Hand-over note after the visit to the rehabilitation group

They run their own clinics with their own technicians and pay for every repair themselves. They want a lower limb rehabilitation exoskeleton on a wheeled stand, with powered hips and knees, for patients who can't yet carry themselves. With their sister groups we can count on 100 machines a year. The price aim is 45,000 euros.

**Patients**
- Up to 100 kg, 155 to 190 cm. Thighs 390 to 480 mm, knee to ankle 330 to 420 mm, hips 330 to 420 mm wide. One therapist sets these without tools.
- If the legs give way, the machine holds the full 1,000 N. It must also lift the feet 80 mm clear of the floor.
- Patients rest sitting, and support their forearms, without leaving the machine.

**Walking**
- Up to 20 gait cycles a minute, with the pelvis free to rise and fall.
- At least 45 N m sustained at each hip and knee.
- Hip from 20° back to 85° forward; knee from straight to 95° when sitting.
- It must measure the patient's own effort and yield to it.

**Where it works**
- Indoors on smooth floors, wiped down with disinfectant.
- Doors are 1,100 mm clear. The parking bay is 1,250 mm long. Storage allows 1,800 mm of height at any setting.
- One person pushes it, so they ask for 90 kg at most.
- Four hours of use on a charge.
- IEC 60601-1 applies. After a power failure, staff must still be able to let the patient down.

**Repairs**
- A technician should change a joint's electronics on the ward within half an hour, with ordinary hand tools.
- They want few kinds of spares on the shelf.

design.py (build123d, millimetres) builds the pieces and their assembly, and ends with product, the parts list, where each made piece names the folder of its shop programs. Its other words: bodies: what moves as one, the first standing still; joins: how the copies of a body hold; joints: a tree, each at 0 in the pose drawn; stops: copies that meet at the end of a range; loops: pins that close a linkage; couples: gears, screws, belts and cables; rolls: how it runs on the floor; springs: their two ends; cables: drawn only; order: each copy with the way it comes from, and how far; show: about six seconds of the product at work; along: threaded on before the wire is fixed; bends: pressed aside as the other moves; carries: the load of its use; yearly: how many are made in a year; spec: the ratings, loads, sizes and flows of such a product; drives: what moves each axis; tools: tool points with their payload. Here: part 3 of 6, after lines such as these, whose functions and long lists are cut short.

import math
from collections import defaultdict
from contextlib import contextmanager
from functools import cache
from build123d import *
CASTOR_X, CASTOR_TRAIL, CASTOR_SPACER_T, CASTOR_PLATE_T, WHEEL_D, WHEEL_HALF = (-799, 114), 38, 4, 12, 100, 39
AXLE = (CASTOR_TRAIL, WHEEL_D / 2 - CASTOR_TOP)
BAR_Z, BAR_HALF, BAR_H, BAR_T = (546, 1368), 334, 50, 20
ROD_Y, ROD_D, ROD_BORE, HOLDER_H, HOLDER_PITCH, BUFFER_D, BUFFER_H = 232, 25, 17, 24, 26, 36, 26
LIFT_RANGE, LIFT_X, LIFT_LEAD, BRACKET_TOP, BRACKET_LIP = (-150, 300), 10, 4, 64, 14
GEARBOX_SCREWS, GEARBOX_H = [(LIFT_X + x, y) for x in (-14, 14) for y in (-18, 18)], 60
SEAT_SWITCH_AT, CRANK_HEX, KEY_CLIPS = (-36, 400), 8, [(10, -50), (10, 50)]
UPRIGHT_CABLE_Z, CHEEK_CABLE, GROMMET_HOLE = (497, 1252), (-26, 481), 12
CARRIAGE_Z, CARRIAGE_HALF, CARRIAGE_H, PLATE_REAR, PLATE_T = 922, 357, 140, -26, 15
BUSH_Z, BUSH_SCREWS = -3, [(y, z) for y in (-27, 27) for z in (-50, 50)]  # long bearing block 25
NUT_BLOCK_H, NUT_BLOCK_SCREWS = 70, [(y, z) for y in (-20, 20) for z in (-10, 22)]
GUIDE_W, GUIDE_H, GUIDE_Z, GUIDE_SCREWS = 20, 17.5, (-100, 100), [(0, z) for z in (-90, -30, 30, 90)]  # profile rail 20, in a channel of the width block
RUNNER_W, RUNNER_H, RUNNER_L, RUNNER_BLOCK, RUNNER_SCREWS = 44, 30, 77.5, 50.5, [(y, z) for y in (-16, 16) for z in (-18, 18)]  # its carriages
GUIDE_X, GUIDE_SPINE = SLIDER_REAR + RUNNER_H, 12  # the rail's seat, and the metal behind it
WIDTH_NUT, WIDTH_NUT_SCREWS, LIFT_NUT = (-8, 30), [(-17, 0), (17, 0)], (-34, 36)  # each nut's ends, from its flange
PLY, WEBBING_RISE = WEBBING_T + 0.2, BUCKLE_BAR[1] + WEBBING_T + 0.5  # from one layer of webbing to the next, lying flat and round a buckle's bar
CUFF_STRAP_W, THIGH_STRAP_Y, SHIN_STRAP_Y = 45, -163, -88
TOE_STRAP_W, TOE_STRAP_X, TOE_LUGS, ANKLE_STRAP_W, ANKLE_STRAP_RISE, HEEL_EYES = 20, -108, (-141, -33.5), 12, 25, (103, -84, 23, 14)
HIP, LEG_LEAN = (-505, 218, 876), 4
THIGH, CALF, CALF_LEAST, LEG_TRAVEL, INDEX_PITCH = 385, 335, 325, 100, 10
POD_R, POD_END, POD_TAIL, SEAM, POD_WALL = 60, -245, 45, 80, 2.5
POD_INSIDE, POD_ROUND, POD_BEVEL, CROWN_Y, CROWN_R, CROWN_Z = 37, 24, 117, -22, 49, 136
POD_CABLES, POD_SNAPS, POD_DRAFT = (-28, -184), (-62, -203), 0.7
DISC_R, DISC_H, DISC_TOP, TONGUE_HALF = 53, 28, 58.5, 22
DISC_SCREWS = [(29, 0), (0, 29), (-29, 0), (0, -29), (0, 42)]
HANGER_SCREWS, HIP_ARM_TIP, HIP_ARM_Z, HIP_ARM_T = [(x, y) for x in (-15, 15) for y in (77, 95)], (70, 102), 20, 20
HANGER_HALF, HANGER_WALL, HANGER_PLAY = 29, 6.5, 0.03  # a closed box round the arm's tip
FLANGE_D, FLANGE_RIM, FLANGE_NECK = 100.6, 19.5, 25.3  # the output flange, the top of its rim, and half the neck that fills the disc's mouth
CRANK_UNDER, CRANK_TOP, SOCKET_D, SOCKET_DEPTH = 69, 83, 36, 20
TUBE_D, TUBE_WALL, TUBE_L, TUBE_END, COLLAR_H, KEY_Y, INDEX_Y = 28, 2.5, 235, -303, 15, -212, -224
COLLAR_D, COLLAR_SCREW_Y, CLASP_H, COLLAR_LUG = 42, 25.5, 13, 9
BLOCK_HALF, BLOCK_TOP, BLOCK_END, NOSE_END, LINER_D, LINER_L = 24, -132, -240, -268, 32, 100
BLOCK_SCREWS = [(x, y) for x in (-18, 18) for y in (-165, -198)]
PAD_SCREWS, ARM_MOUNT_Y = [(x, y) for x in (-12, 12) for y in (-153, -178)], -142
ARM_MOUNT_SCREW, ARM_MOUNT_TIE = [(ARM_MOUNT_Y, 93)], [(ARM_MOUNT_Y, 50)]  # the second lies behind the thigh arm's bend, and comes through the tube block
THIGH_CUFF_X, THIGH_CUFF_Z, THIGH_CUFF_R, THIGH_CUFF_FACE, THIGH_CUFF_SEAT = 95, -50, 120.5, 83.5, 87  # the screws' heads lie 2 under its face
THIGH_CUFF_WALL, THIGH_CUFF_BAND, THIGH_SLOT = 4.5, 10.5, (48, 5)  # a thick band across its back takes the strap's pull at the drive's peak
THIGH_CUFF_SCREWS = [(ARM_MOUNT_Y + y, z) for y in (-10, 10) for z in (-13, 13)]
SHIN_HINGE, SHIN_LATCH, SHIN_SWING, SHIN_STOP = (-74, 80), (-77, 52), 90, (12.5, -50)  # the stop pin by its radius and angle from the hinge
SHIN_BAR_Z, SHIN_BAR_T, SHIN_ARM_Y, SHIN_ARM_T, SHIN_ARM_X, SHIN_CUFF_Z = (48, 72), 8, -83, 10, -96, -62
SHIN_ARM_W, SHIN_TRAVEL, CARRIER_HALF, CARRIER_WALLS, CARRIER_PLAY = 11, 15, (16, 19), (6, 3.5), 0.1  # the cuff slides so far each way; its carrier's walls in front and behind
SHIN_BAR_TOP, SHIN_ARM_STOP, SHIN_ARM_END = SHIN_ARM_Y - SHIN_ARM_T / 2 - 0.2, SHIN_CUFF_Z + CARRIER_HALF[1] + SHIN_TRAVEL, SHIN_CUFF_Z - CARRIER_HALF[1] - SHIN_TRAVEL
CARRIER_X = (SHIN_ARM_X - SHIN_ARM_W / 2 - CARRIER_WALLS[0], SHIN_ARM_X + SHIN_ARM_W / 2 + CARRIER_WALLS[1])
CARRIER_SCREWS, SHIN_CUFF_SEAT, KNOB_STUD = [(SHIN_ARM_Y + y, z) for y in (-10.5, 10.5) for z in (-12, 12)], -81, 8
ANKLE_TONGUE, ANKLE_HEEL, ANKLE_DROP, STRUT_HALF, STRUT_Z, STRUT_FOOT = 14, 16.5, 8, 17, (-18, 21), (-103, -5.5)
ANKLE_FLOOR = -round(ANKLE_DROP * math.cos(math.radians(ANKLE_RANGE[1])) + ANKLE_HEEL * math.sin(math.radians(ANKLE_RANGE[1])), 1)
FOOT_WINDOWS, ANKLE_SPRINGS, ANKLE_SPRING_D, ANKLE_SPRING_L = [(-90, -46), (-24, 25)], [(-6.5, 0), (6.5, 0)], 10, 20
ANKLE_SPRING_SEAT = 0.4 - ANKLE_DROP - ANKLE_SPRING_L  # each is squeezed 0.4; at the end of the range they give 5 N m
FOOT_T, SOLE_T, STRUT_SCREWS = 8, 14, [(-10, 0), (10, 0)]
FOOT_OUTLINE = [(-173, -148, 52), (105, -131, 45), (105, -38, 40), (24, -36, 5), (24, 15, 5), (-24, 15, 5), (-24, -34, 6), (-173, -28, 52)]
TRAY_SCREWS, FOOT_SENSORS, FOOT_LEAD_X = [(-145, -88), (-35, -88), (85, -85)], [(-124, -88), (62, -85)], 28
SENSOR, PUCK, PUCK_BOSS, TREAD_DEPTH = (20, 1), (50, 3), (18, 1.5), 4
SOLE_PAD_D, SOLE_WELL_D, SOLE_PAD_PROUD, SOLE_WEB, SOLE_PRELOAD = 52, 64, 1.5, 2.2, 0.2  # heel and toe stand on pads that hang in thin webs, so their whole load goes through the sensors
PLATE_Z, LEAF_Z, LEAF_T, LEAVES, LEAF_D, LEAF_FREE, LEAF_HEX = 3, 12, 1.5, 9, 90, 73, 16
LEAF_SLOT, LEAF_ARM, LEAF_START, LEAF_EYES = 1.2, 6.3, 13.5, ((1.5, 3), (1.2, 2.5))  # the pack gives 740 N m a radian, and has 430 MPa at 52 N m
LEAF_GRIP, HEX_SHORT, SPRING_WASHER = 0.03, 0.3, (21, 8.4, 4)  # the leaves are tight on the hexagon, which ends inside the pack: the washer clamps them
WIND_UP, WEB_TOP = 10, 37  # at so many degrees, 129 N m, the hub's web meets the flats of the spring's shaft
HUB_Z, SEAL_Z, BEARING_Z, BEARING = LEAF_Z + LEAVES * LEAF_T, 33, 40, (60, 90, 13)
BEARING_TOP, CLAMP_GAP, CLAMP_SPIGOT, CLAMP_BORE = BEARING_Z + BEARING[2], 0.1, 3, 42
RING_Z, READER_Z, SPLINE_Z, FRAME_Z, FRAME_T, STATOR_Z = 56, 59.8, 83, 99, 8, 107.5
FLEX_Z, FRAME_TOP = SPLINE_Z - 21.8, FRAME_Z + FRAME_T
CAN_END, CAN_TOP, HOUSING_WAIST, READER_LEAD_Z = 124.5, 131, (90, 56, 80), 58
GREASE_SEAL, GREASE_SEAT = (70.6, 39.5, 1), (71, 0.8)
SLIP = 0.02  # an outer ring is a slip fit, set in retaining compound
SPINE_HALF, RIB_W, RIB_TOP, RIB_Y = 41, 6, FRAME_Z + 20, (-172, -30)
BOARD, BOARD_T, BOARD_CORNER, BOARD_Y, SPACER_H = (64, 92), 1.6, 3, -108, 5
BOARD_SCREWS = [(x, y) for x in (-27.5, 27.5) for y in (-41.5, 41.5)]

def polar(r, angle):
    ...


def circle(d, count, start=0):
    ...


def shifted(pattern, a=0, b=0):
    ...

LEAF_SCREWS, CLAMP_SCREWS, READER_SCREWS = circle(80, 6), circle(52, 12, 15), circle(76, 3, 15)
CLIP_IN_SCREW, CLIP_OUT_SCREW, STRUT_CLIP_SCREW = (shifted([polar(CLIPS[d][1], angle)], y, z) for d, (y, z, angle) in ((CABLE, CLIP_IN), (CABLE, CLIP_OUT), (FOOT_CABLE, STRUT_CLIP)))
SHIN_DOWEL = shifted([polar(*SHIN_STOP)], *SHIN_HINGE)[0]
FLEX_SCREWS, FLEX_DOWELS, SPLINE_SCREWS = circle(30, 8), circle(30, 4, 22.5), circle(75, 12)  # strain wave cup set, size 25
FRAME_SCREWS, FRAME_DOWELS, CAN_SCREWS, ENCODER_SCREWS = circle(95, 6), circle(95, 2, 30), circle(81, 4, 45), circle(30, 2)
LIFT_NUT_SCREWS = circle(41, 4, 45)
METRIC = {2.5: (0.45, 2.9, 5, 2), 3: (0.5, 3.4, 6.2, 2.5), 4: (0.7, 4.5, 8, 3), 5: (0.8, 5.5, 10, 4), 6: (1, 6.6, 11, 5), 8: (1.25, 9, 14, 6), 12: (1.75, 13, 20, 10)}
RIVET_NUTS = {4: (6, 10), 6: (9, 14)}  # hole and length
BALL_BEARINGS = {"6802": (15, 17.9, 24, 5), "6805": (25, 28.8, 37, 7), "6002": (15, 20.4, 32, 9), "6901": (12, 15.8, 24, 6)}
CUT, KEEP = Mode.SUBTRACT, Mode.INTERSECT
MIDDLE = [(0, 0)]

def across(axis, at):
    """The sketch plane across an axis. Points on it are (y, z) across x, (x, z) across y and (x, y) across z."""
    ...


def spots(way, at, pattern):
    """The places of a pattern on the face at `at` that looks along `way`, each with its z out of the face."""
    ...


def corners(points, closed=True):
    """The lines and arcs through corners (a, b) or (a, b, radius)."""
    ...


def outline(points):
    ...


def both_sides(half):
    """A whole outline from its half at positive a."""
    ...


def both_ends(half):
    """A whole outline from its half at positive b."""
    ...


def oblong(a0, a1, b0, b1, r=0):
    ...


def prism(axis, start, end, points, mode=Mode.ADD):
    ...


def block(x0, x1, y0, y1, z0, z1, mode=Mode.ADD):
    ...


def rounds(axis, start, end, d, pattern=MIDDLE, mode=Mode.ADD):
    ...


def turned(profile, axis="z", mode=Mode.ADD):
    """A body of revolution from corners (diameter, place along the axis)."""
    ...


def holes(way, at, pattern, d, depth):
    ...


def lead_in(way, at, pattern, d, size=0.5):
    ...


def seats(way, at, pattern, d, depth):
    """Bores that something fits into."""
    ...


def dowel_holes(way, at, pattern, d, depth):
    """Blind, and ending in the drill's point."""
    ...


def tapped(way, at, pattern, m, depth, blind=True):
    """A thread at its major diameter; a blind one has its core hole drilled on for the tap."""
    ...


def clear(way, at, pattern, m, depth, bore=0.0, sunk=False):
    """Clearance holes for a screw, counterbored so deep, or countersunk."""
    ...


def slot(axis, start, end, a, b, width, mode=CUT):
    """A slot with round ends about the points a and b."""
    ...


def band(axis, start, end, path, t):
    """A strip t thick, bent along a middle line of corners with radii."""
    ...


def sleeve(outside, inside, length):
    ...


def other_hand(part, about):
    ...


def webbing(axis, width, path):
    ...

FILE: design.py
def make_spring_shaft(stock=0.0):
    """From the flexspline to the hardened hexagon that the spring's leaves sit on; stock is left on its flats for grinding."""
    flat, end = (LEAF_HEX + LEAF_GRIP) / 2 + stock, LEAF_Z + HEX_SHORT
    with BuildPart() as p:
        turned([(0, end), (15.4, end), (19, end + 0.6), (19, HUB_Z), (24.5, HUB_Z), (24.5, 38), (25.01, 38.8), (25.01, 46), (28, 46), (28, 47), (CLAMP_BORE - 1, 47), (CLAMP_BORE - 1, RING_Z + 0.7), (40, RING_Z + 0.7), (40, FLEX_Z),
                (19.98, FLEX_Z), (19.98, FLEX_Z + 2.5), (19, FLEX_Z + 3), (0, FLEX_Z + 3)])
        with BuildSketch(across("z", end)):
            Circle(13)
            RegularPolygon(flat, 6, major_radius=False, mode=CUT)
        extrude(amount=HUB_Z - end, mode=CUT)
        for s in (-1, 1):
            block(-13, 13, s * flat, s * 13, HUB_Z, WEB_TOP + 0.5, CUT)
        holes("+z", FLEX_Z + 3, MIDDLE, 14, 22)  # to save weight
        tapped("+z", FLEX_Z, FLEX_SCREWS, 4, 10)
        dowel_holes("+z", FLEX_Z, FLEX_DOWELS, 3.99, 7)
        tapped("-z", end, MIDDLE, 8, 14)
    return p.part


def make_spring_leaf():
    """Two spiral arms between hub and rim; each slot ends in an oval eye."""
    pitch, (inner, outer) = LEAF_SLOT + LEAF_ARM, LEAF_EYES
    with BuildPart() as p:
        with BuildSketch():
            Circle(LEAF_D / 2)
            RegularPolygon(LEAF_HEX / 2, 6, major_radius=False, mode=CUT)
        extrude(amount=LEAF_T)
        with BuildSketch(Plane.XY.rotated((0, 0, 30))):  # the eyes lie off the hexagon's corners and between the screws
            for way in (1, -1):
                for k in range(3):
                    side = way * (-1) ** k
                    SlotArc(Edge.make_circle(LEAF_START + (k + 0.5) * pitch, Plane((side * pitch / 2, 0, 0), x_dir=(-side, 0, 0), z_dir=(0, 0, -1)), 0, 180), LEAF_SLOT)
                with Locations((-way * (LEAF_START + LEAF_SLOT / 2 - inner[0] + 0.05), 0)):
                    Ellipse(*inner)
                with Locations((way * (LEAF_START + 3 * pitch - LEAF_SLOT / 2 + outer[0] - 0.05), 0)):
                    Ellipse(*outer)
        extrude(amount=LEAF_T, mode=CUT)
        holes("+z", LEAF_T, LEAF_SCREWS, 5.2, LEAF_T)
    return p.part


def make_grease_seal():
    """The reader clamps its rim, and its lip runs on the spring's shaft: the gear's grease stays off the encoder."""
    return sleeve(*GREASE_SEAL)


def make_flexspline_washer():
    with BuildPart() as p:
        add(sleeve(40, 20, 2))
        clear("+z", 2, FLEX_SCREWS, 4, 2)
    return p.part


def make_pod_frame():
    """The motor's front wall, and the spine that carries the leg's tube and the servo board."""
    with BuildPart() as p:
        rounds("z", FRAME_Z, FRAME_TOP, 104)
        prism("z", FRAME_Z, FRAME_TOP, both_sides([(SPINE_HALF, 0), (SPINE_HALF, RIB_Y[0] - 6, 10), (BLOCK_HALF + 1, -195, 20), (BLOCK_HALF + 1, KEY_Y - 10, 10)]))
        for s in (-1, 1):  # against a push from the side
            block(s * (SPINE_HALF - RIB_W), s * SPINE_HALF, *RIB_Y, FRAME_TOP, RIB_TOP)
        turned([(74, FRAME_TOP), (74, 101.5), (30, 101.5), (30, 105), (24 + SLIP, 105), (24 + SLIP, 100), (21, 100), (21, FRAME_Z), (0, FRAME_Z), (0, FRAME_TOP)], mode=CUT)
        prism("z", FRAME_Z, FRAME_TOP, oblong(-24, 24, -142, -72, 9), CUT)
        prism("z", FRAME_Z, FRAME_TOP, oblong(-22, -7, -90, -53, 3), CUT)  # for the reader's lead and its plug
        clear("+z", FRAME_TOP, FRAME_SCREWS, 4, FRAME_T)
        clear("+z", FRAME_TOP, BLOCK_SCREWS, 5, FRAME_T)
        holes("+z", FRAME_TOP, FRAME_DOWELS, 4.02, FRAME_T)
        tapped("+z", FRAME_TOP, CAN_SCREWS + shifted(BOARD_SCREWS, 0, BOARD_Y), 3, FRAME_T, blind=False)
        for way, x in (("+x", SPINE_HALF), ("-x", -SPINE_HALF)):
            tapped(way, x, CLIP_IN_SCREW, 4, RIB_W, blind=False)
        tapped("+z", FRAME_TOP, [(0, KEY_Y)], 5, FRAME_T, blind=False)
    return p.part


def make_motor_can():
    with BuildPart() as p:
        turned([(70.05, FRAME_TOP - 2), (73.3, FRAME_TOP - 2), (73.96, FRAME_TOP - 1.6), (73.96, FRAME_TOP), (87, FRAME_TOP), (87, FRAME_TOP + 3), (75, FRAME_TOP + 3), (75, CAN_END), (72, CAN_END + 1.5), (38, CAN_END + 1.5),
                (38, CAN_TOP), (25, CAN_TOP), (24.02, CAN_TOP - 0.5), (24.02, CAN_END - 0.3), (21, CAN_END - 0.3), (21, CAN_END - 1.5), (67, CAN_END - 1.5), (67, STATOR_Z + 10), (70.05, STATOR_Z + 10)])
        clear("+z", FRAME_TOP + 3, CAN_SCREWS, 3, 3)
        tapped("+z", CAN_TOP, ENCODER_SCREWS, 2.5, CAN_TOP - CAN_END + 1.5, blind=False)
        holes("+z", CAN_END + 1.5, circle(54, 6, 30), 11, 3)  # for air, and the phase leads
    return p.part


def make_rotor_shaft():
    low, top = STATOR_Z - 2, STATOR_Z + 12
    with BuildPart() as p:
        turned([(0, SPLINE_Z), (10, SPLINE_Z), (10.98, SPLINE_Z + 0.5), (10.98, SPLINE_Z + 15.2), (14, SPLINE_Z + 15.2), (15.01, SPLINE_Z + 15.7), (15.01, 105), (17.5, 105), (17.5, low), (39, low), (39.95, low + 0.5), (39.95, top), (43, top), (43, top + 1.5),
                (17.5, top + 1.5), (17.5, CAN_END), (15.01, CAN_END), (15.01, CAN_END + 5), (14, CAN_END + 5.5), (0, CAN_END + 5.5)])
        tapped("-z", SPLINE_Z, MIDDLE, 4, 9)
        holes("+z", CAN_END + 5.5, MIDDLE, 6.05, 1.5)  # the encoder's magnet
        holes("+z", top + 1.5, circle(28.5, 6), 7.5, top + 1.5 - low)  # to save weight and inertia
        slot("y", 3.3, 6, (0, SPLINE_Z + 4), (0, SPLINE_Z + 12), 4)  # for a parallel key 4 x 4, ISO 773
    return p.part


def make_servo_board():
    with BuildPart() as p:
        prism("z", 0, BOARD_T, oblong(-BOARD[0] / 2, BOARD[0] / 2, -BOARD[1] / 2, BOARD[1] / 2, BOARD_CORNER))
        holes("+z", BOARD_T, BOARD_SCREWS, 3.2, BOARD_T)
    return p.part


# ---------------------------------------------------------------- leg links
def output_plate(end):
    """The flange on the spring's rim, stiffened by a rim of its own, and the tongue that rises from it between the stop lugs, as far as end."""
    with BuildSketch(across("z", PLATE_Z)) as plan:
        Circle(FLANGE_D / 2)
        add(outline(oblong(-FLANGE_NECK, FLANGE_NECK, 30, end)))
        fillet([v for v in plan.vertices() if 35 < v.Y < 50], 9)
    extrude(plan.sketch, amount=DISC_H - PLATE_Z)
    rounds("z", LEAF_Z, DISC_H, LEAF_D + 1, mode=CUT)
    for s in (-1, 1):
        block(s * TONGUE_HALF, s * LEAF_D, -LEAF_D, LEAF_D, FLANGE_RIM, DISC_H, CUT)
    block(-LEAF_D, LEAF_D, -LEAF_D, 0, FLANGE_RIM, DISC_H, CUT)
    holes("+z", LEAF_Z, MIDDLE, LEAF_FREE, 1)
    holes("-z", PLATE_Z, MIDDLE, SPRING_WASHER[0] + 2, LEAF_Z - PLATE_Z)
    clear("-z", PLATE_Z, LEAF_SCREWS, 5, LEAF_Z - PLATE_Z, bore=3.5)
    tapped("-z", PLATE_Z, DISC_SCREWS, 3, LEAF_Z - PLATE_Z, blind=False)


HANGER_WINDOW = (*HIP_ARM_TIP, HIP_ARM_Z - HIP_ARM_T / 2, HIP_ARM_Z + HIP_ARM_T / 2 + 2 * HANGER_PLAY)


def make_hip_hanger():
    """Its box takes the leg's side moment to the arm on all four walls."""
    low, top, inner, outer = HANGER_WINDOW
    under = low - HANGER_WALL - 0.5
    with BuildPart() as p:
        output_plate(low)
        prism("z", PLATE_Z, HIP_ARM_Z + HIP_ARM_T / 2 + HANGER_WALL, both_sides([(HANGER_HALF, under), (HANGER_HALF, top + HANGER_WALL, 3)]))
        for half, end in ((FLANGE_NECK, FLANGE_RIM), (TONGUE_HALF, DISC_H)):
            prism("z", PLATE_Z, end, both_sides([(half, under - 5), (half, under, 3.2), (HANGER_HALF, under), (HANGER_HALF, low)]))
        block(-HANGER_HALF, HANGER_HALF, low, top, inner, outer, CUT)
        clear("-z", PLATE_Z, HANGER_SCREWS, 6, inner - PLATE_Z, bore=3)
    return p.part


def tube_socket(low, top, z):
    rounds("y", low, top, SOCKET_D, [(0, z)])
    seats("+y", top, [(0, z)], TUBE_D + 0.1, SOCKET_DEPTH)
    holes("+x", SOCKET_D / 2, [(top - SOCKET_DEPTH / 2, z)], 6, SOCKET_D)


def make_knee_crank():
    with BuildPart() as p:
        output_plate(58)
        prism("x", -SOCKET_D / 2, SOCKET_D / 2, [(58, 9), (CRANK_TOP, 9, 17), (CRANK_TOP, SEAM), (CRANK_UNDER, SEAM), (CRANK_UNDER, DISC_H, 11), (58, DISC_H)])
        tube_socket(CRANK_UNDER, THIGH + TUBE_END + SOCKET_DEPTH, SEAM)
    return p.part


def disc_skin(wall=0.0):
    """It narrows by 1 degree toward its face."""
    def plan(z, inset):
        with BuildSketch(across("z", z)) as shape:
            Circle(DISC_R - inset)
            add(outline(oblong(inset - 28, 28 - inset, 0, DISC_TOP - inset + 2 * wall, 4)))
            fillet([v for v in vertices() if 40 < v.Y < 49], 6 + inset)
        return shape.sketch.face().outer_wire()

    return Solid.make_loft([plan(PLATE_Z if wall else 0, wall + 0.5), plan(DISC_H, wall)], ruled=True)


def disc_room():
    return disc_skin(2)


def make_joint_disc():
    """The grooves of its ribbed rim run out at its face"""
    with BuildPart() as groove:
        loft([across("z", z) * outline(oblong(floor, DISC_R + 1, -half, half)) for z, floor, half in ((0, DISC_R - 1, 1.1), (21, DISC_R - 0.6, 0.75))])
    with BuildPart() as p:
        add(disc_skin())
        add(disc_room(), mode=CUT)
        with PolarLocations(0, 45, start_angle=135, angular_range=270, endpoint=True):
            add(groove.part, mode=CUT)
        clear("-z", 0, DISC_SCREWS, 3, PLATE_Z, sunk=True)
    return p.part


def make_tube_block():
    """The outer member of a leg's telescope; only its nose shows."""
    inner = POD_INSIDE + POD_WALL + 0.5
    with BuildPart() as p:
        prism("x", -BLOCK_HALF, BLOCK_HALF, [(BLOCK_TOP, inner), (BLOCK_TOP, FRAME_Z), (BLOCK_END, FRAME_Z), (BLOCK_END, 61), (-187, 61, 10), (-187, inner)])
        rounds("y", NOSE_END, BLOCK_END, SOCKET_D, [(0, SEAM)])
        holes("-y", NOSE_END, [(0, SEAM)], TUBE_D + 1, BLOCK_TOP - NOSE_END)
        seats("-y", NOSE_END, [(0, SEAM)], LINER_D, LINER_L)
        slot("z", SEAM + 12, SEAM + 19, (0, NOSE_END - 3), (0, NOSE_END + 19), 3.5)  # the clasp closes this slit
        tapped("+z", FRAME_Z, BLOCK_SCREWS, 5, 9)
        holes("+z", FRAME_Z, [(0, KEY_Y)], 5.5, 8)
        dowel_holes("+y", BLOCK_TOP, [(0, 51.5)], 16, 44)  # to save weight
        tapped("-z", inner, PAD_SCREWS, 5, 12)
        tapped("+x", BLOCK_HALF, [(INDEX_Y, SEAM)], 12, 2 * BLOCK_HALF, blind=False)
        clear("+x", BLOCK_HALF, ARM_MOUNT_TIE, 5, 2 * BLOCK_HALF)
        for way, x in (("+x", BLOCK_HALF), ("-x", -BLOCK_HALF)):
            tapped(way, x, ARM_MOUNT_SCREW, 5, 8)
            tapped(way, x, CLIP_OUT_SCREW, 4, 11, blind=False)
    return p.part


def make_tube_liner():
    """From the nose, slit for the clasp. The key screw stands in its wall, so that it can't creep out"""
    with BuildPart() as p:
        turned([(TUBE_D + 1, 0), (LINER_D - 0.6, 0), (LINER_D + 0.06, 1), (LINER_D + 0.06, LINER_L - 1), (LINER_D - 0.6, LINER_L), (TUBE_D + 1, LINER_L), (TUBE_D + 0.2, LINER_L - 0.5), (TUBE_D + 0.2, 0.5)])
        slot("y", -LINER_D, 0, (0, -3), (0, 19), 3.5)
        holes("-y", -LINER_D, [(0, KEY_Y - NOSE_END)], 5.2, LINER_D)
        holes("+x", LINER_D, [(0, INDEX_Y - NOSE_END)], 12.5, 2 * LINER_D)
    return p.part


def make_leg_tube():
    """From its lower end along Y: the pin to its socket, the index holes, and the slot that keeps it from turning."""
    key = KEY_Y - TUBE_END
    with BuildPart() as p:
        rounds("y", 0, TUBE_L, TUBE_D)
        rounds("y", 0, TUBE_L, TUBE_D - 2 * TUBE_WALL, mode=CUT)
        holes("+x", TUBE_D / 2, [(SOCKET_DEPTH / 2, 0)], 6, TUBE_D)
        holes("+x", TUBE_D / 2, [(INDEX_Y - TUBE_END + k, 0) for k in range(0, LEG_TRAVEL + 1, INDEX_PITCH)], 6.1, TUBE_D)
        slot("z", 0, TUBE_D, (0, key + 0.1), (0, key + LEG_TRAVEL - 0.1), 5.2)
    return p.part


# ---------------------------------------------------------------- pod covers
def pod_outline(r, centre, tail, end, corner):
    """A round head and a tail that tapers from it."""
    lean = math.asin(r / math.hypot(tail, centre - end)) - math.atan2(tail, centre - end)
    x, y = r * math.cos(lean), centre - r * math.sin(lean)
    lower = corners([(x, y), (tail, end, corner), (-tail, end, corner), (-x, y)], closed=False)
    return Wire([*lower.edges(), Edge.make_three_point_arc((-x, y), (0, centre + r), (x, y))])


def pod_side(y):
    """Half the pod's width at a place on its tail."""
    return POD_R + 0.1 + y * (POD_R + 0.1 - POD_TAIL) / -POD_END


POD_LEAN = math.degrees(math.atan((pod_side(0) - POD_TAIL) / -POD_END))


def pod_rim(inset):
    return pod_outline(POD_R - inset, 0, POD_TAIL - inset, POD_END + inset, 15 - inset)


@cache
def cover_skin(wall=0.0):
    def sloping(z, slope):
        return Pos(0, CROWN_Y, z - wall) * Rot(slope, 0, 0)

    return Solid.make_loft([
        Pos(0, 0, SEAM - (wall > 0)) * pod_rim(wall),
        Pos(0, 0, POD_BEVEL - wall / 2) * pod_rim(wall + POD_DRAFT),
        sloping(CROWN_Z, 3) * pod_outline(CROWN_R - wall / 2, 0, 35 - wall / 2, POD_END - CROWN_Y + 5 + wall / 2, 12),
        sloping(CROWN_Z + 7, 3.8) * pod_outline(22, 0, 21, POD_END - CROWN_Y + 16, 9)], ruled=True)


def shell_skin(wall=0.0):
    def section(angle):
        inset, r = POD_ROUND * (1 - math.cos(math.radians(angle))), POD_ROUND - wall
        side = POD_ROUND - r * math.cos(math.radians(angle))
        return Pos(0, 0, POD_INSIDE + POD_ROUND - r * math.sin(math.radians(angle))) * pod_outline(POD_R - side, 0, POD_TAIL - side, POD_END + wall + inset / 3, 15 - wall - inset / 5)

    return Solid.make_loft([section(a) for a in range(0, 91, 15)]).fuse(Solid.extrude(Face(section(0)), (0, 0, SEAM + (wall > 0) - POD_INSIDE - POD_ROUND)))


def side_vents(z):
    """Fine vents round the head and down both sides of the tail."""
    places = [Pos(s * POD_R, 6 - 6 * k, z + dz) for s in (-1, 1) for k in range(7) for dz in (-6, 0, 6)]
    places += [Pos(s * x, y, z + dz) for s in (-1, 1) for x, y in (polar(POD_R - 1, a) for a in (30, 36, 42, 48)) for dz in (-6, 0, 6)]
    places += [Pos(s * pod_side(y), y, z + dz) for s in (-1, 1) for y in range(-80, -175, -8) for dz in (-3, 3)]
    with Locations(*places):
        Box(12, 1.5, 3.2, mode=CUT)


def pod_exit(rear=1):
    """On the outer face of the wall where the lower cable leaves, with its z outward."""
    return Plane((rear * pod_side(POD_CABLES[1]), POD_CABLES[1], SEAM), x_dir=(0, 0, 1), z_dir=(rear * polar(1, POD_LEAN)[0], -polar(1, POD_LEAN)[1], 0)).location


def seam_holes():
    rounds("y", POD_END - 1, POD_END + 8, SOCKET_D + 0.6, [(0, SEAM)], CUT)
    rounds("x", -POD_R, -30, 17, [(INDEX_Y, SEAM)], CUT)
    slot("x", 35, POD_R + 2, (POD_CABLES[0] - 6, SEAM), (POD_CABLES[0] + 6, SEAM), 14)  # the upper cable passes at a slant
    rounds("x", 35, POD_R, GROMMET_HOLE, [(POD_CABLES[1], SEAM)], CUT)


def snaps():
    """On the inner face of the wall at the seam, each with its x outward"""
    return [Pos(s * (pod_side(y) - POD_WALL), y, SEAM) * Rot(0, 0, 90 - s * (90 + POD_LEAN)) for s in (-1, 1) for y in POD_SNAPS]


@cache
def pod_shell():
    def scoop(out):
        return [(0, 20), (132 + out, 20), (132 + out, POD_INSIDE + out / 3), (107.2 + out, 45 + out / 2), (107.2 + out, 58), (0, 58)]

    with BuildPart() as room:
        add(shell_skin(POD_WALL))
        turned(scoop(5), mode=CUT)
    with BuildPart() as p:
        add(shell_skin())
        add(room.part, mode=CUT)
        turned(scoop(0), mode=CUT)
        block(-BLOCK_HALF, BLOCK_HALF, -187, -144, POD_INSIDE + 1, POD_INSIDE + POD_WALL + 0.5)
        seam_holes()
        with Locations(*snaps()):
            block(-0.5, 1.2, -7, 7, -16.6, -12.1, CUT)
    return p.part


@cache
def make_left_hip_shell():
    with BuildPart() as p:
        add(pod_shell())
        block(40, POD_R, ARM_MOUNT_Y - 10.5, ARM_MOUNT_Y + 10.5, 60, SEAM, CUT)  # for the thigh cuff's arm
        clear("-z", POD_INSIDE, PAD_SCREWS, 5, 4)
        side_vents(65)
    return p.part


@cache
def make_left_knee_shell():
    with BuildPart() as p:
        add(pod_shell())
        block(-POD_R, -40, SHIN_BAR_TOP - SHIN_BAR_T - 0.5, SHIN_BAR_TOP + 0.5, SHIN_BAR_Z[0] - 0.5, SEAM, CUT)  # for the shin cuff's bracket
        clear("-z", POD_INSIDE, PAD_SCREWS[::2], 5, 4, sunk=True)
        side_vents(65)
    return p.part


def make_right_hip_shell():
    return other_hand(make_left_hip_shell(), Plane.YZ)


def make_right_knee_shell():
    return other_hand(make_left_knee_shell(), Plane.YZ)


def grille_window(gap):
    """The crescent on the head's bevel that the grille fills."""
    with BuildSketch(across("z", POD_BEVEL - 4)) as crescent:
        Circle(POD_R - 2.6 + gap)
        with Locations((0, CROWN_Y)):
            Circle(CROWN_R + 1.5 - gap, mode=CUT)
        with Locations((0, -13 - gap)):
            Rectangle(200, 100, align=(Align.CENTER, Align.MAX), mode=CUT)
        fillet(vertices(), 2)
    return extrude(crescent.sketch, amount=40, taper=-1, mode=Mode.PRIVATE)

@cache
def make_left_pod_cover():
    with BuildPart() as facet:  # the crease that crosses the face
        prism("z", POD_BEVEL + 6, 150, [(-46, -96), (-32, -88), (18, -178), (24, -232), (-36, -232)])
        add(Pos(0, 0, -0.7) * cover_skin(), mode=CUT)
    with BuildPart() as p:
        add(cover_skin())
        add(cover_skin(POD_WALL), mode=CUT)
        add(facet.part, mode=CUT)
        with BuildPart(mode=CUT):
            add(grille_window(0.1))
            block(-70, 70, -70, 70, 100, POD_BEVEL - 2.5, CUT)
        rounds("z", CROWN_Z + 6, CROWN_Z + 7.8, 9, [(0, CROWN_Y)])
        fan = [polar(r, a) for r in (26, 32, 38, 44) for a in range(0, 181, 12)] + [polar(r, a) for r in (10, 16) for a in range(0, 181, 30)]
        with Locations(*spots("+z", 140, shifted(fan, 0, CROWN_Y))):
            Box(1.7, 1.7, 24, mode=CUT)
        seam_holes()
        side_vents(95)
        with BuildPart(mode=Mode.PRIVATE) as catch:  # a barb of 0.8 on a springy tab; its back slopes, so that 60 N pull the cover off
            prism("y", -7, 7, [(0.6, 0), (0.6, 37), (-2.3, 39.3), (-1.5, -16), (-0.6, -16), (0.8, -13.6), (0.8, -13), (-0.15, -12.05), (-0.15, 0)])
            prism("x", -3, 3, both_sides([(6, -16), (6.8, 40)]), KEEP)
        with Locations(*snaps()):
            add(catch.part)
    return p.part


def make_right_pod_cover():
    return other_hand(make_left_pod_cover(), Plane.YZ)


def make_vent_grille():
    with BuildPart() as p:
        add(cover_skin())
        add(cover_skin(POD_WALL), mode=CUT)
        add(grille_window(0), mode=KEEP)
        block(-70, 70, -70, 70, 100, POD_BEVEL - 2.3, CUT)
        with BuildSketch(across("z", POD_BEVEL - 3)):
            for angle in range(6, 175, 6):
                down = CROWN_Y * math.sin(math.radians(angle))
                inner = down + math.sqrt(down ** 2 + (CROWN_R + 3.5) ** 2 - CROWN_Y ** 2)
                with Locations(Rot(0, 0, angle) * Pos(inner, 0)):
                    Rectangle(POD_R - 4 - inner, 1.8, align=(Align.MIN, Align.CENTER))
        extrude(amount=40, mode=CUT)
    return p.part


def make_cuff_pad():
    """It clamps the inner shell to the tube block."""
    with BuildPart() as p:
        prism("z", POD_INSIDE - 4, POD_INSIDE, oblong(-27, 27, -188, -143, 3))
        clear("-z", POD_INSIDE - 4, PAD_SCREWS, 5, 4, sunk=True)
    return p.part


# ---------------------------------------------------------------- cuffs
def make_thigh_arm():
    """About the middle of its own height."""
    x, z = THIGH_CUFF_X, THIGH_CUFF_Z
    with BuildPart() as p:
        prism("y", -10, 10, [(BLOCK_HALF, 44), (BLOCK_HALF + 7, 44), (BLOCK_HALF + 7, 61, 4), (x, 61, 20), (x, z - 22), (x + 10, z - 22), (x + 10, 71, 30), (BLOCK_HALF + 7, 71, 4), (BLOCK_HALF + 7, 98), (BLOCK_HALF, 98)])
        block(x, x + 10, -17, 17, z - 22, z + 22)
        clear("-x", BLOCK_HALF, shifted(ARM_MOUNT_SCREW, -ARM_MOUNT_Y), 5, 7)
        tapped("-x", BLOCK_HALF, shifted(ARM_MOUNT_TIE, -ARM_MOUNT_Y), 5, 7, blind=False)
        tapped("-x", x, shifted(THIGH_CUFF_SCREWS, -ARM_MOUNT_Y, z), 5, 10, blind=False)
    return p.part


def make_thigh_cuff():
    axis, (z, wide) = [(THIGH_CUFF_FACE - THIGH_CUFF_R, 0)], THIGH_SLOT
    skin, thick = THIGH_CUFF_R + THIGH_CUFF_WALL, THIGH_CUFF_R + THIGH_CUFF_BAND
    low, top = THIGH_STRAP_Y - 36, THIGH_STRAP_Y + 39
    with BuildPart() as p:
        with Locations(Pos(axis[0][0], 0, 0)):
            add(Solid.revolve(outline([(THIGH_CUFF_R, -230), (skin, -230), (skin, low - 14), (thick, low), (thick, top), (skin + 1, top + 13), (skin + 8, -90), (THIGH_CUFF_R + 8, -90),
                                       (THIGH_CUFF_R, top + 10, 30)]), 360, Axis.Y).rotate(Axis.Y, 180))  # its top is flared
        block(THIGH_CUFF_SEAT, THIGH_CUFF_X, ARM_MOUNT_Y - 22, ARM_MOUNT_Y + 20, -26, 26)
        prism("x", 40, 100, both_ends([(-223, 62, 22), (-128, 62, 30), (-100, 36, 22)]), KEEP)
        for s in (-1, 1):
            slot("x", 40, 100, (THIGH_STRAP_Y - CUFF_STRAP_W / 2, s * z), (THIGH_STRAP_Y + CUFF_STRAP_W / 2, s * z), wide)
        holes("-x", THIGH_CUFF_SEAT - 10, THIGH_CUFF_SCREWS, 10.5, 10)
        clear("-x", THIGH_CUFF_SEAT, THIGH_CUFF_SCREWS, 5, THIGH_CUFF_X - THIGH_CUFF_SEAT)
    return p.part


THIGH_STRAP_PATH = both_ends([(5, 72 + PLY), (48, 72 + PLY, 30), (80, 63.3, 3), (86.8, 49.3, 2.25), (64, 49.3, 4), (30, 72, 40), (-70, 72, 70)])
SHIN_STRAP_PATH = both_ends([(10, 52.6 + PLY), (-5, 52.6 + PLY, 10), (-19, 58.9, 10), (-34.6, 58.9, 2.25), (-34.6, 52.6, 2.25), (62, 52.6, 50)])


def make_thigh_strap():
    """Round the thigh's front; each end goes through a slot of the cuff, and is laid back on hook-and-loop."""
    return webbing("y", CUFF_STRAP_W, THIGH_STRAP_PATH)


def make_shin_strap():
    """Round the calf, and fastened as the thigh's"""
    return webbing("y", CUFF_STRAP_W, SHIN_STRAP_PATH)


@cache
def make_left_shin_bracket():
    top, under, (low, high), foot = SHIN_BAR_TOP, SHIN_BAR_TOP - SHIN_BAR_T, SHIN_BAR_Z, -BLOCK_HALF - 7
    with BuildPart() as p:
        block(foot, -BLOCK_HALF, ARM_MOUNT_Y - 10, ARM_MOUNT_Y + 18, 44, 98)
        prism("z", low, high, [(-BLOCK_HALF, ARM_MOUNT_Y + 7), (-BLOCK_HALF, top, 12), (-57, top), (-57, under), (-42, under, 8.5), (-42, ARM_MOUNT_Y + 20, 2), (foot, ARM_MOUNT_Y + 16, 8.5), (foot, ARM_MOUNT_Y + 7)])
        prism("y", under, top, [(-54, low), (-54, high), (-57, high, 4), (-60, high + 3, 4), (-64, 90, 9), (-85, 90, 9), (-90, 39, 12), (-68, 39, 8), (-60, low, 4)])
        clear("+x", -BLOCK_HALF, ARM_MOUNT_SCREW, 5, 7)
        tapped("+x", -BLOCK_HALF, ARM_MOUNT_TIE, 5, 7, blind=False)
        holes("+y", top, [SHIN_HINGE], 8.02, SHIN_BAR_T)
        holes("+y", top, [SHIN_DOWEL], 5.99, SHIN_BAR_T)
        tapped("+y", top, [SHIN_LATCH], 12, SHIN_BAR_T, blind=False)
    return p.part


def make_right_shin_bracket():
    return other_hand(make_left_shin_bracket(), Plane.YZ)


def make_shin_arm():
    """About the middle of its own thickness. With its latch pulled it swings forward, and the ends of its notch meet the stop pin.

    The cuff's carrier slides on its straight end, between its shoulders and a washer.
    """
    half, rear, front, (r, start) = SHIN_ARM_T / 2, SHIN_ARM_X + SHIN_ARM_W / 2, SHIN_ARM_X - SHIN_ARM_W / 2, SHIN_STOP
    x, z = SHIN_HINGE
    with BuildPart() as p:
        prism("y", -half, half, [(rear, SHIN_ARM_END), (rear, SHIN_ARM_STOP), (rear + 2, SHIN_ARM_STOP), (-84, 8, 80), (-64, 52, 20), (-60, z), (x - 13, z), (-90, 52, 40), (-99.5, 8, 80),
                                 (front - 1.5, SHIN_ARM_STOP), (front, SHIN_ARM_STOP), (front, SHIN_ARM_END)])
        rounds("y", -half, half, 30, [SHIN_HINGE])
        with BuildSketch(across("y", half)):
            SlotArc(Edge.make_circle(r, Plane((x, z, 0)), start, start + SHIN_SWING), 6.1)
        extrude(amount=SHIN_ARM_T, mode=CUT)
        holes("+y", half, [SHIN_HINGE], 8.03, SHIN_ARM_T)
        holes("+y", half, [SHIN_LATCH], 6.1, SHIN_ARM_T)
        tapped("-z", SHIN_ARM_END, [(SHIN_ARM_X, 0)], 5, 11)
    return p.part


CARRIER_WINDOW = (SHIN_ARM_W + 2 * CARRIER_PLAY, SHIN_ARM_T + 2 * CARRIER_PLAY)


def make_cuff_carrier():
    """The knob's stud presses the arm against its rear wall."""
    (front, rear), (wide, long), (a, b), y = CARRIER_X, CARRIER_HALF, CARRIER_WINDOW, SHIN_ARM_Y
    with BuildPart() as p:
        prism("x", front, rear, oblong(y - wide, y + wide, -long, long, 3))
        prism("z", -long, long, oblong(SHIN_ARM_X - a / 2, SHIN_ARM_X + a / 2, y - b / 2, y + b / 2), CUT)
        tapped("-x", front, [(y, 0)], 5, CARRIER_WALLS[0], blind=False)
        tapped("+x", rear, CARRIER_SCREWS, 4, 12)
    return p.part


def make_shin_cuff():
    def wall(radius):
        """Its top is flared in front."""
        return [Face(Wire.make_circle(radius, across("y", at).shift_origin((centre - lip, at, 0)))) for at, lip in ((-142, 0), (-63, 0), (-50, 5))]

    r, centre, y, (wide, long) = 58, -26, SHIN_ARM_Y, CARRIER_HALF
    with BuildPart() as p:
        loft(wall(r), ruled=True)
        prism("x", CARRIER_X[1], centre - r + 8, oblong(y - wide - 1, y + wide + 1, -long, long, 3))
        loft(wall(r - 4), ruled=True, mode=CUT)
        prism("z", -70, 70, [(-120, -142), (-42, -142, 12), (centre + 3, -122, 10), (centre + 3, -50, 12), (-120, -50)], KEEP)
        for way in (-1, 1):
            slot("z", way * 40, way * 70, (-36, SHIN_STRAP_Y - 25), (-36, SHIN_STRAP_Y + 25), 5)
        holes("+x", SHIN_CUFF_SEAT + 6, CARRIER_SCREWS, 9.2, 6)
        clear("+x", SHIN_CUFF_SEAT, CARRIER_SCREWS, 4, SHIN_CUFF_SEAT - CARRIER_X[1], sunk=True)
    return p.part


# ---------------------------------------------------------------- ankle and foot, from the ankle's pin
ANKLE_SOCKET_TOP = CALF_LEAST + TUBE_END + SOCKET_DEPTH
FOOT_AT = Pos(0, *STRUT_FOOT) * Rot(-90 - LEG_LEAN, 0, 0)  # level with the floor; its y points inward


def make_ankle_socket():
    with BuildPart() as p:
        prism("z", -ANKLE_TONGUE / 2, ANKLE_TONGUE / 2, oblong(-ANKLE_HEEL, ANKLE_HEEL, -ANKLE_DROP, 19))
        tube_socket(STRUT_HALF + 1, ANKLE_SOCKET_TOP, 0)
        seats("+z", ANKLE_TONGUE / 2, MIDDLE, 10, ANKLE_TONGUE)
    return p.part


def make_ankle_strut():
    inner, outer = STRUT_Z
    with BuildPart() as p:
        prism("x", -STRUT_HALF, STRUT_HALF, [(STRUT_HALF, inner), (STRUT_HALF, outer), (-41, outer, 20), (-72, 7, 20), (-110, 7), (-110, inner)])
        prism("z", inner, outer, both_sides([(STRUT_HALF, -110), (STRUT_HALF, STRUT_HALF, STRUT_HALF)]), KEEP)
        block(-22, 22, -110, STRUT_FOOT[0] + 9, inner, 7)
        block(-STRUT_HALF, STRUT_HALF, ANKLE_FLOOR, STRUT_HALF, -7.5, 7.5, CUT)
        holes("+y", ANKLE_FLOOR, ANKLE_SPRINGS, ANKLE_SPRING_D + 1, ANKLE_FLOOR - ANKLE_SPRING_SEAT)
        holes("-z", inner, MIDDLE, 13.5, 5.5)
        holes("-z", inner, MIDDLE, 8.02, 12)
        tapped("-z", 7.5, MIDDLE, 6, outer - 7.5, blind=False)
        for way, x in (("+x", STRUT_HALF), ("-x", -STRUT_HALF)):
            tapped(way, x, STRUT_CLIP_SCREW, 4, 8)
        with Locations(FOOT_AT):
            block(-30, 30, -30, 30, -20, 0, CUT)
            tapped("-z", 0, STRUT_SCREWS, 6, 14)
    return p.part


def make_footplate():
    """About the middle of its own thickness."""
    with BuildPart() as p:
        prism("z", -FOOT_T / 2, FOOT_T / 2, FOOT_OUTLINE)
        for x0, x1 in FOOT_WINDOWS:
            prism("z", -FOOT_T / 2, FOOT_T / 2, oblong(x0, x1, -124, -52, 10), CUT)  # to save weight
        clear("+z", FOOT_T / 2, STRUT_SCREWS, 6, FOOT_T)
        tapped("+z", FOOT_T / 2, TRAY_SCREWS, 4, FOOT_T, blind=False)
    return p.part


@cache
def make_right_foot_tray():
    plan = [q for q in FOOT_OUTLINE if abs(q[0]) > 24]
    with BuildPart() as p:
        prism("z", 0, 12, plan)
        prism("z", 3, 12, [(-190, -160), (60, -160), (60, -130), (101, -127.5, 41), (101, -42, 36), (60, -40), (60, -10), (-190, -10)], CUT)
        for y in TOE_LUGS:
            prism("y", y - 2, y + 2, [(TOE_STRAP_X - 16, 2), (TOE_STRAP_X - 16, 23, 9), (TOE_STRAP_X + 16, 23, 9), (TOE_STRAP_X + 16, 2)])
            slot("y", y - 3, y + 3, (TOE_STRAP_X - 9.5, 14), (TOE_STRAP_X + 9.5, 14), 4)
        with BuildPart():  # heel cup with two eyes for the heel strap
            prism("z", 2, 42, plan)
            prism("z", 2, 42, [(-190, -160), (60, -160), (60, -130), (101, -127.5, 41), (101, -42, 36), (60, -40), (60, -10), (-190, -10)], CUT)
            prism("x", 60, 110, [(-122, 2), (-112, 38, 16), (-56, 38, 16), (-46, 2)], KEEP)
            rounds("x", 60, 110, 17, [(HEEL_EYES[1] + s * HEEL_EYES[3], HEEL_EYES[2]) for s in (-1, 1)], CUT)
        clear("+z", 3, TRAY_SCREWS, 4, 3, sunk=True)
    return p.part


def make_left_foot_tray():
    return other_hand(make_right_foot_tray(), Plane.XZ)


TOE_HALF, EYE_HALF = (TOE_LUGS[1] - TOE_LUGS[0]) / 2, HEEL_EYES[3]
TOE_STRAP_PATH = both_sides([(6, 55 + PLY), (TOE_HALF + 3.1, 55 + PLY, 30), (TOE_HALF + 3.1, 15, 2.25), (TOE_HALF - 3.1, 15, 2.25), (TOE_HALF - 3.1, 55, 28)])
ANKLE_STRAP_PATH = [(-90, -42 - PLY), (-150 - PLY, -42 - PLY, 30 + PLY), (-150 - PLY, 42, 30), *both_ends([(-40, 42, 40), (-14, EYE_HALF, 8), (6, EYE_HALF, 4)]), (-150, -42, 30), (-150, 8)]


def make_toe_strap():
    """Over the forefoot; each end goes through a lug, and is laid back on hook-and-loop"""
    return webbing("x", TOE_STRAP_W, TOE_STRAP_PATH)


def make_ankle_strap():
    """Through the heel's two eyes and over the instep, where its ends overlap on hook-and-loop"""
    return webbing("z", ANKLE_STRAP_W, ANKLE_STRAP_PATH)


@cache
def make_right_sole():
    """From its upper face."""
    tread, pad = TREAD_DEPTH - SOLE_T, SOLE_PRELOAD - SENSOR[1] - PUCK_BOSS[1] - PUCK[1]
    with BuildPart() as p:
        prism("z", -SOLE_T, 0, FOOT_OUTLINE)
        for x in range(-150, 91, 20):
            prism("y", -160, 20, [(x - 4, -SOLE_T - 1), (x + 4, -SOLE_T - 1), (x + 2, tread), (x - 2, tread)], CUT)
        holes("+z", 0, STRUT_SCREWS, 12, 7)
        for x0, x1 in FOOT_WINDOWS:
            prism("z", -6, 0, oblong(x0, x1, -124, -52, 10), CUT)
        holes("+z", 0, FOOT_SENSORS, SOLE_WELL_D, -tread - SOLE_WEB)
        holes("-z", -SOLE_T, FOOT_SENSORS, SOLE_WELL_D, TREAD_DEPTH)
        rounds("z", -SOLE_T - SOLE_PAD_PROUD, pad, SOLE_PAD_D, FOOT_SENSORS)
        slot("z", -3, 0, *FOOT_SENSORS, 5)  # for the sensors' leads
        slot("z", -5, 0, (FOOT_LEAD_X + 10, -20), (FOOT_LEAD_X - 20, -65), 6)
    return p.part


def make_sensor_puck():
    """It gathers the load of a sole's pad on to the sensor's middle"""
    (d, t), (boss, high) = PUCK, PUCK_BOSS
    with BuildPart() as p:
        turned([(0, 0), (d, 0), (d, t), (boss, t), (boss, t + high), (0, t + high)])
    return p.part


def make_left_sole():
    return other_hand(make_right_sole(), Plane.XZ)


# ---------------------------------------------------------------- bought pieces
def key_socket(top, across_flats, depth):
    with BuildSketch(across("z", top)) as hexagon:
        RegularPolygon(across_flats / 2, 6, major_radius=False)
    extrude(hexagon.sketch, amount=-depth, mode=CUT)


def make_cap_screw(m, length):
    with BuildPart() as p:
        rounds("z", -length, 0, m)
        rounds("z", 0, m, {2.5: 4.5, 3: 5.5, 4: 7, 5: 8.5, 6: 10, 8: 13}[m])
        key_socket(m, METRIC[m][3], 0.55 * m)
    return p.part


def make_button_screw(m, length):
    head, high = {2.5: 4.7, 3: 5.7, 4: 7.6, 5: 9.5, 6: 10.5, 8: 14}[m], 0.55 * m
    with BuildPart() as p:
        turned([(0, -length), (m, -length), (m, 0), (head, 0), (head, 0.25 * high), (0.85 * m, high), (0, high)])
        key_socket(high, 0.62 * m, 0.7 * high)
    return p.part


def make_countersunk_screw(m, length):
    with BuildPart() as p:
        turned([(0, -length), (m, -length), (m, -0.62 * m), (2.24 * m, 0), (0, 0)])
        key_socket(0, 0.62 * m, 0.4 * m)
    return p.part


def make_set_screw(m, length):
    with BuildPart() as p:
        turned([(0, -length), (0.75 * m, -length), (m, 0.12 * m - length), (m, 0), (0, 0)])
        key_socket(0, m / 2, 0.4 * m)
    return p.part


def make_tapping_screw(d, length):
    with BuildPart() as p:
        turned([(0, -length), (0.6, -length), (d, 2.3 - length), (d, 0), (5.5, 0), (5.5, 1.3), (3.6, 2.4), (0, 2.4)])
    return p.part


def make_shoulder_screw(length):
    with BuildPart() as p:
        turned([(0, -length - 11), (6, -length - 11), (6, -length), (7.98, -length), (7.98, 0), (13, 0), (13, 5.5), (0, 5.5)])
        key_socket(5.5, 4, 3)
    return p.part


def make_nut(d, across_flats, high):
    with BuildPart() as p:
        with BuildSketch():
            RegularPolygon(across_flats / 2, 6, major_radius=False)
            Circle(d / 2, mode=CUT)
        extrude(amount=high)
    return p.part


def make_pin(d, length):
    with BuildPart() as p:
        turned([(0, 0), (d - 0.8, 0), (d, 0.6), (d, length - 0.6), (d - 0.8, length), (0, length)])
    return p.part


def make_inner_ring(size):
    bore, shoulder, _, width = BALL_BEARINGS[size]
    return sleeve(shoulder, bore, width)


def make_outer_ring(size):
    _, shoulder, outside, width = BALL_BEARINGS[size]
    with BuildPart() as p:
        lip = (shoulder + 2 * outside) / 3
        turned([(lip, 0), (outside, 0), (outside, width), (lip, width), (lip, width - 0.3), (shoulder + 0.1, width - 0.3), (shoulder + 0.1, 0.3), (lip, 0.3)])
    return p.part


def make_thrust_race(top):
    return sleeve(28, 15 if top else 16, 4.45)


def make_output_bearing_outer():
    with BuildPart() as p:
        turned([(74.7, 0), (BEARING[1], 0), (BEARING[1], 13), (74.7, 13), (74.7, 10), (81.7, 6.5), (74.7, 3)])
    return p.part


def make_output_bearing_inner():
    with BuildPart() as p:
        turned([(BEARING[0], 0), (73.7, 0), (73.7, 3), (74.6, 3), (81.6, 6.5), (74.6, 10), (73.7, 10), (73.7, 13), (BEARING[0], 13)])
    return p.part


def make_lip_seal():
    with BuildPart() as p:
        turned([(78, 0), (78, 5), (76, 5), (76, 1.2), (73, 1.2), (71.5, 4), (70, 4), (72, 0)])
    return p.part


def make_circular_spline():
    with BuildPart() as p:
        turned([(63.6, 0), (83.4, 0), (84.98, 0.8), (84.98, 10), (63.6, 10)])
        clear("+z", 10, SPLINE_SCREWS, 4, 10)
    return p.part


def make_flexspline():
    low = FLEX_Z - SPLINE_Z
    with BuildPart() as p:
        turned([(20, low), (40, low), (40, low + 0.4), (57, low + 0.4), (62.3, low + 3), (62.3, -0.8), (63.1, 0), (63.1, 10), (60.8, 10), (60.8, low + 3.4), (56.2, low + 1.2), (40, low + 1.2), (40, low + 5.3), (20, low + 5.3)])
        clear("-z", low, FLEX_SCREWS, 4, 5.3)
        holes("-z", low, FLEX_DOWELS, 4.01, 5.3)
    return p.part


def make_wave_generator():
    with BuildPart() as p:
        turned([(11, 0), (60.3, 0), (60.3, 9.7), (55.6, 9.7), (55.6, 7), (48.6, 7), (48.6, 9.7), (25.1, 9.7), (25.1, 15.2), (11, 15.2)])
        block(-2, 2, 0, 7.3, 0, 15.2, CUT)
    return p.part


def make_rotor_key():
    with BuildPart() as p:
        slot("y", 3.3, 7.2, (0, 4), (0, 12), 4, Mode.ADD)
    return p.part


def make_motor_stator():
    with BuildPart() as p:
        turned([(51, 0), (53.6, 0), (53.6, -3.5), (56.6, -5), (63, -5), (66, -3.5), (66, 0), (70, 0), (70, 10), (66, 10), (66, 13.5), (63, 15), (56.6, 15), (53.6, 13.5), (53.6, 10), (51, 10)])
        for z in (-5, 15):
            with Locations((0, 0, z)):
                with PolarLocations(30, 18):
                    Box(9, 1, 7, mode=CUT)
    return p.part


def make_motor_rotor():
    with BuildPart() as p:
        turned([(40, -2), (49.8, -2), (49.8, 12), (40, 12)])
        with PolarLocations(24.9, 20):
            Box(5, 0.5, 30, mode=CUT)
    return p.part


def make_motor_encoder():
    with BuildPart() as p:
        turned([(20, -1), (23.9, -1), (23.9, 0), (37, 0), (37, 3.5), (0, 3.5), (0, 1.5), (20, 1.5)])
        clear("+z", 3.5, ENCODER_SCREWS, 2.5, 3.5)
    return p.part


def make_ring_reader():
    with BuildPart() as p:
        rounds("z", -1.6, 0, 81)
        rounds("z", -1.6, 0, 43, mode=CUT)
        clear("+z", 0, READER_SCREWS, 2.5, 1.6)
    return p.part


def make_index_plunger_body():
    """Along z from the face that it is screwed into."""
    with BuildPart() as p:
        turned([(6.1, -8), (12, -8), (12, 0), (16, 0), (16, 30), (6.1, 30)])
    return p.part


def make_index_plunger_pin():
    with BuildPart() as p:
        turned([(0, -14), (5, -14), (6, -13.5), (6, 30), (14, 30), (14, 38), (0, 38)])
        prism("z", 32, 37, both_sides([(4, 0), (4, -14), (9, -22, 6), (9, -42, 8)]))
    return p.part


def slit_collar(bore, high, lug):
    """Along z, with lugs for a screw M5 that comes from +x."""
    with BuildPart() as p:
        rounds("z", 0, high, COLLAR_D)
        prism("z", 0, high, oblong(-lug, lug, 0, COLLAR_SCREW_Y + 5.5, 3))
        rounds("z", 0, high, bore, mode=CUT)
        block(-1, 1, 0, COLLAR_D, 0, high, CUT)
        holes("+x", lug, [(COLLAR_SCREW_Y, high / 2)], 5.3, lug)
        holes("-x", -lug, [(COLLAR_SCREW_Y, high / 2)], 5, lug)
    return p.part


def make_cam_lever():
    """Its stud runs along -z from the lug's face, and its lever lies round the collar."""
    with BuildPart() as p:
        rounds("z", -20, 0, 5)
        rounds("z", 0, 2, 11)
        rounds("x", -6, 6, 12, [(0, 7.5)])
        band("x", -5, 5, [(0, 9), (-12, 16, 14), (-42, 16)], 4)
    return p.part


def make_rivet_nut(m):
    hole, length = RIVET_NUTS[m]
    with BuildPart() as p:
        turned([(m, -length), (hole, -length), (hole, -0.5), (hole + 1, 0), (m + 0.8, 0), (m + 0.8, m - length), (m, m - length)])
    return p.part


def make_cuff_knob():
    with BuildPart() as p:
        turned([(0, -KNOB_STUD), (5, -KNOB_STUD), (5, 0), (12, 0), (12, 2), (0, 2)])
        slot("z", 2, 10, (-6, 0), (6, 0), 22, Mode.ADD)
        prism("z", 10, 15, oblong(-8, 8, -7, 7, 3))
    return p.part


def make_hex_key():
    """Its long arm lies along y."""
    with BuildPart() as p:
        for plane, length in ((Plane.XZ.offset(-100), 200), (Plane.YZ.shift_origin((0, 96, 0)), -40)):
            with BuildSketch(plane):
                RegularPolygon(CRANK_HEX / 2, 6, major_radius=False)
            extrude(amount=length)
    return p.part


def guide_section(play=0.0):
    half, waist = GUIDE_W / 2 + play, 7.3 + play
    return both_ends([(GUIDE_X - u, v) for u, v in ((0, half), (7.9, half), (10.2, waist), (11.9, waist), (14, half), (GUIDE_H + play, half))])


def make_float_rail():
    with BuildPart() as p:
        prism("z", *GUIDE_Z, guide_section())
        holes("-x", GUIDE_X - GUIDE_H, GUIDE_SCREWS, 6, GUIDE_H)
        holes("-x", GUIDE_X - GUIDE_H, GUIDE_SCREWS, 9.5, 8.5)
    return p.part


def make_float_runner():
    under, top = GUIDE_X - 4.6, GUIDE_X - RUNNER_H
    with BuildPart() as p:
        block(under, top, -RUNNER_W / 2, RUNNER_W / 2, -RUNNER_BLOCK / 2, RUNNER_BLOCK / 2)
        block(under, top + 0.5, 0.5 - RUNNER_W / 2, RUNNER_W / 2 - 0.5, -RUNNER_L / 2, RUNNER_L / 2)
        prism("z", -RUNNER_L / 2, RUNNER_L / 2, guide_section(0.03), CUT)
        holes("-x", top, RUNNER_SCREWS, 5, 6)
    return p.part


def make_lock_pin():
    with BuildPart() as p:
        turned([(0, -31), (5, -31), (6, -30), (6, 0), (12, 0), (12, 8), (20, 11), (20, 15), (0, 15)])
    return p.part


def make_castor_mount():
    with BuildPart() as p:
        turned([(0, -45), (16, -45), (16, -14), (50, -14), (50, -5, 2), (30, -4), (30, 0), (12, 0), (12, 14), (0, 14)])
    return p.part


def make_castor_hood():
    x, z = AXLE
    with BuildPart() as p:
        turned([(0, -14), (50, -14), (50, -100, 22), (0, -100)])
        for s in (-1, 1):
            rounds("y", min(s * 17, s * 30), max(s * 17, s * 30), WHEEL_D + 3, [AXLE], CUT)
        rounds("y", -16.5, 16.5, 88, [AXLE])
        prism("y", -5, 5, [(46, -50), (48, -18, 12), (78, -18, 14), (84, -70), (60, -70)])  # brake release
        prism("z", z + 4, z + 9, both_ends([(70, 11), (x + WHEEL_D / 2 + 2, 11), (x + WHEEL_D / 2 + 2, 30, 3), (x + 72, 30, 14)]))  # brake pedal
        holes("+z", -14, MIDDLE, 16.1, 31.5)
        holes("+y", 17, [AXLE], 12.1, 34)
    return p.part


def make_castor_wheels():
    with BuildPart() as p:
        turned(both_ends([(0, WHEEL_HALF - 1), (26, WHEEL_HALF - 1), (28, WHEEL_HALF), (88, WHEEL_HALF, 2), (88, 18), (12, 18)]), "y")
    return p.part


def make_castor_tyre():
    with BuildPart() as p:
        turned([(88, -9.5), (WHEEL_D, -9.5, 4), (WHEEL_D, 9.5, 4), (88, 9.5)], "y")
    return p.part


def make_bush_block():
    with BuildPart() as p:
        prism("z", -65, 65, both_ends([(PLATE_REAR, 38), (-14, 38), (-14, 34), (16, 34), (16, 19), (25.5, 11)]))
        seats("+z", 65, MIDDLE, ROD_D + 0.06, 130)
        lead_in("-z", -65, MIDDLE, ROD_D + 0.06)
        holes("-x", PLATE_REAR, BUSH_SCREWS, 8, 18)
        holes("+x", 16, BUSH_SCREWS, 6.8, 30)
    return p.part

def make_lift_screw():
    """From the lower bar's middle."""
    low, span, nut = -BAR_H / 2, BAR_Z[1] - BAR_Z[0], CARRIAGE_Z - NUT_BLOCK_H / 2 - BAR_Z[0]
    with BuildPart() as p:
        turned([(0, low - 45), (12, low - 45), (12, low), (15.01, low), (15.01, BRACKET_TOP + 1), (20, BRACKET_TOP + 1), (20, span - BRACKET_TOP - 1), (15.01, span - BRACKET_TOP - 1), (15.01, span - low), (0, span - low)])
        for z in (nut + LIFT_RANGE[0] + LIFT_NUT[0] - 6, nut + LIFT_RANGE[1] + LIFT_NUT[1]):  # stop rings
            rounds("z", z, z + 6, 26)
        block(4.5, 8, -8, 8, low - 45, low, CUT)
        key_socket(span - low, CRANK_HEX, 12)  # without power, the lift is wound down by this
    return p.part


def make_lift_nut():
    """The load nut's flange bears on z = 0; the backup nut hangs below it."""
    low, top = LIFT_NUT
    with BuildPart() as p:
        turned([(20.1, low), (30, low), (30, -14), (26, -14), (26, -12), (30, -12), (30, -10), (52, -10), (52, 0), (30, 0), (30, top), (20.1, top)])
        clear("+z", 0, LIFT_NUT_SCREWS, 5, 10)
    return p.part


def make_lift_motor():
    with BuildPart() as p:
        prism("z", -GEARBOX_H, 0, oblong(-18, 70, -34, 34, 10))
        rounds("y", 34, 165, 58, [(44, -GEARBOX_H / 2)])
        holes("+z", 0, [(LIFT_X, 0)], 22.1, GEARBOX_H)
        holes("+z", -19.9, [(LIFT_X, 0)], 36.2, 20.2)
        clear("+z", 0, GEARBOX_SCREWS, 5, GEARBOX_H)
    return p.part


def make_lift_motor_hub():
    with BuildPart() as p:
        rounds("z", -GEARBOX_H, -0.5, 22)
        rounds("z", -40, -20, 36)
        with BuildSketch(across("z", 0)):
            Circle(6.02)
            with Locations((9.52, 0)):
                Rectangle(10, 20, mode=CUT)
        extrude(amount=-GEARBOX_H, mode=CUT)
    return p.part
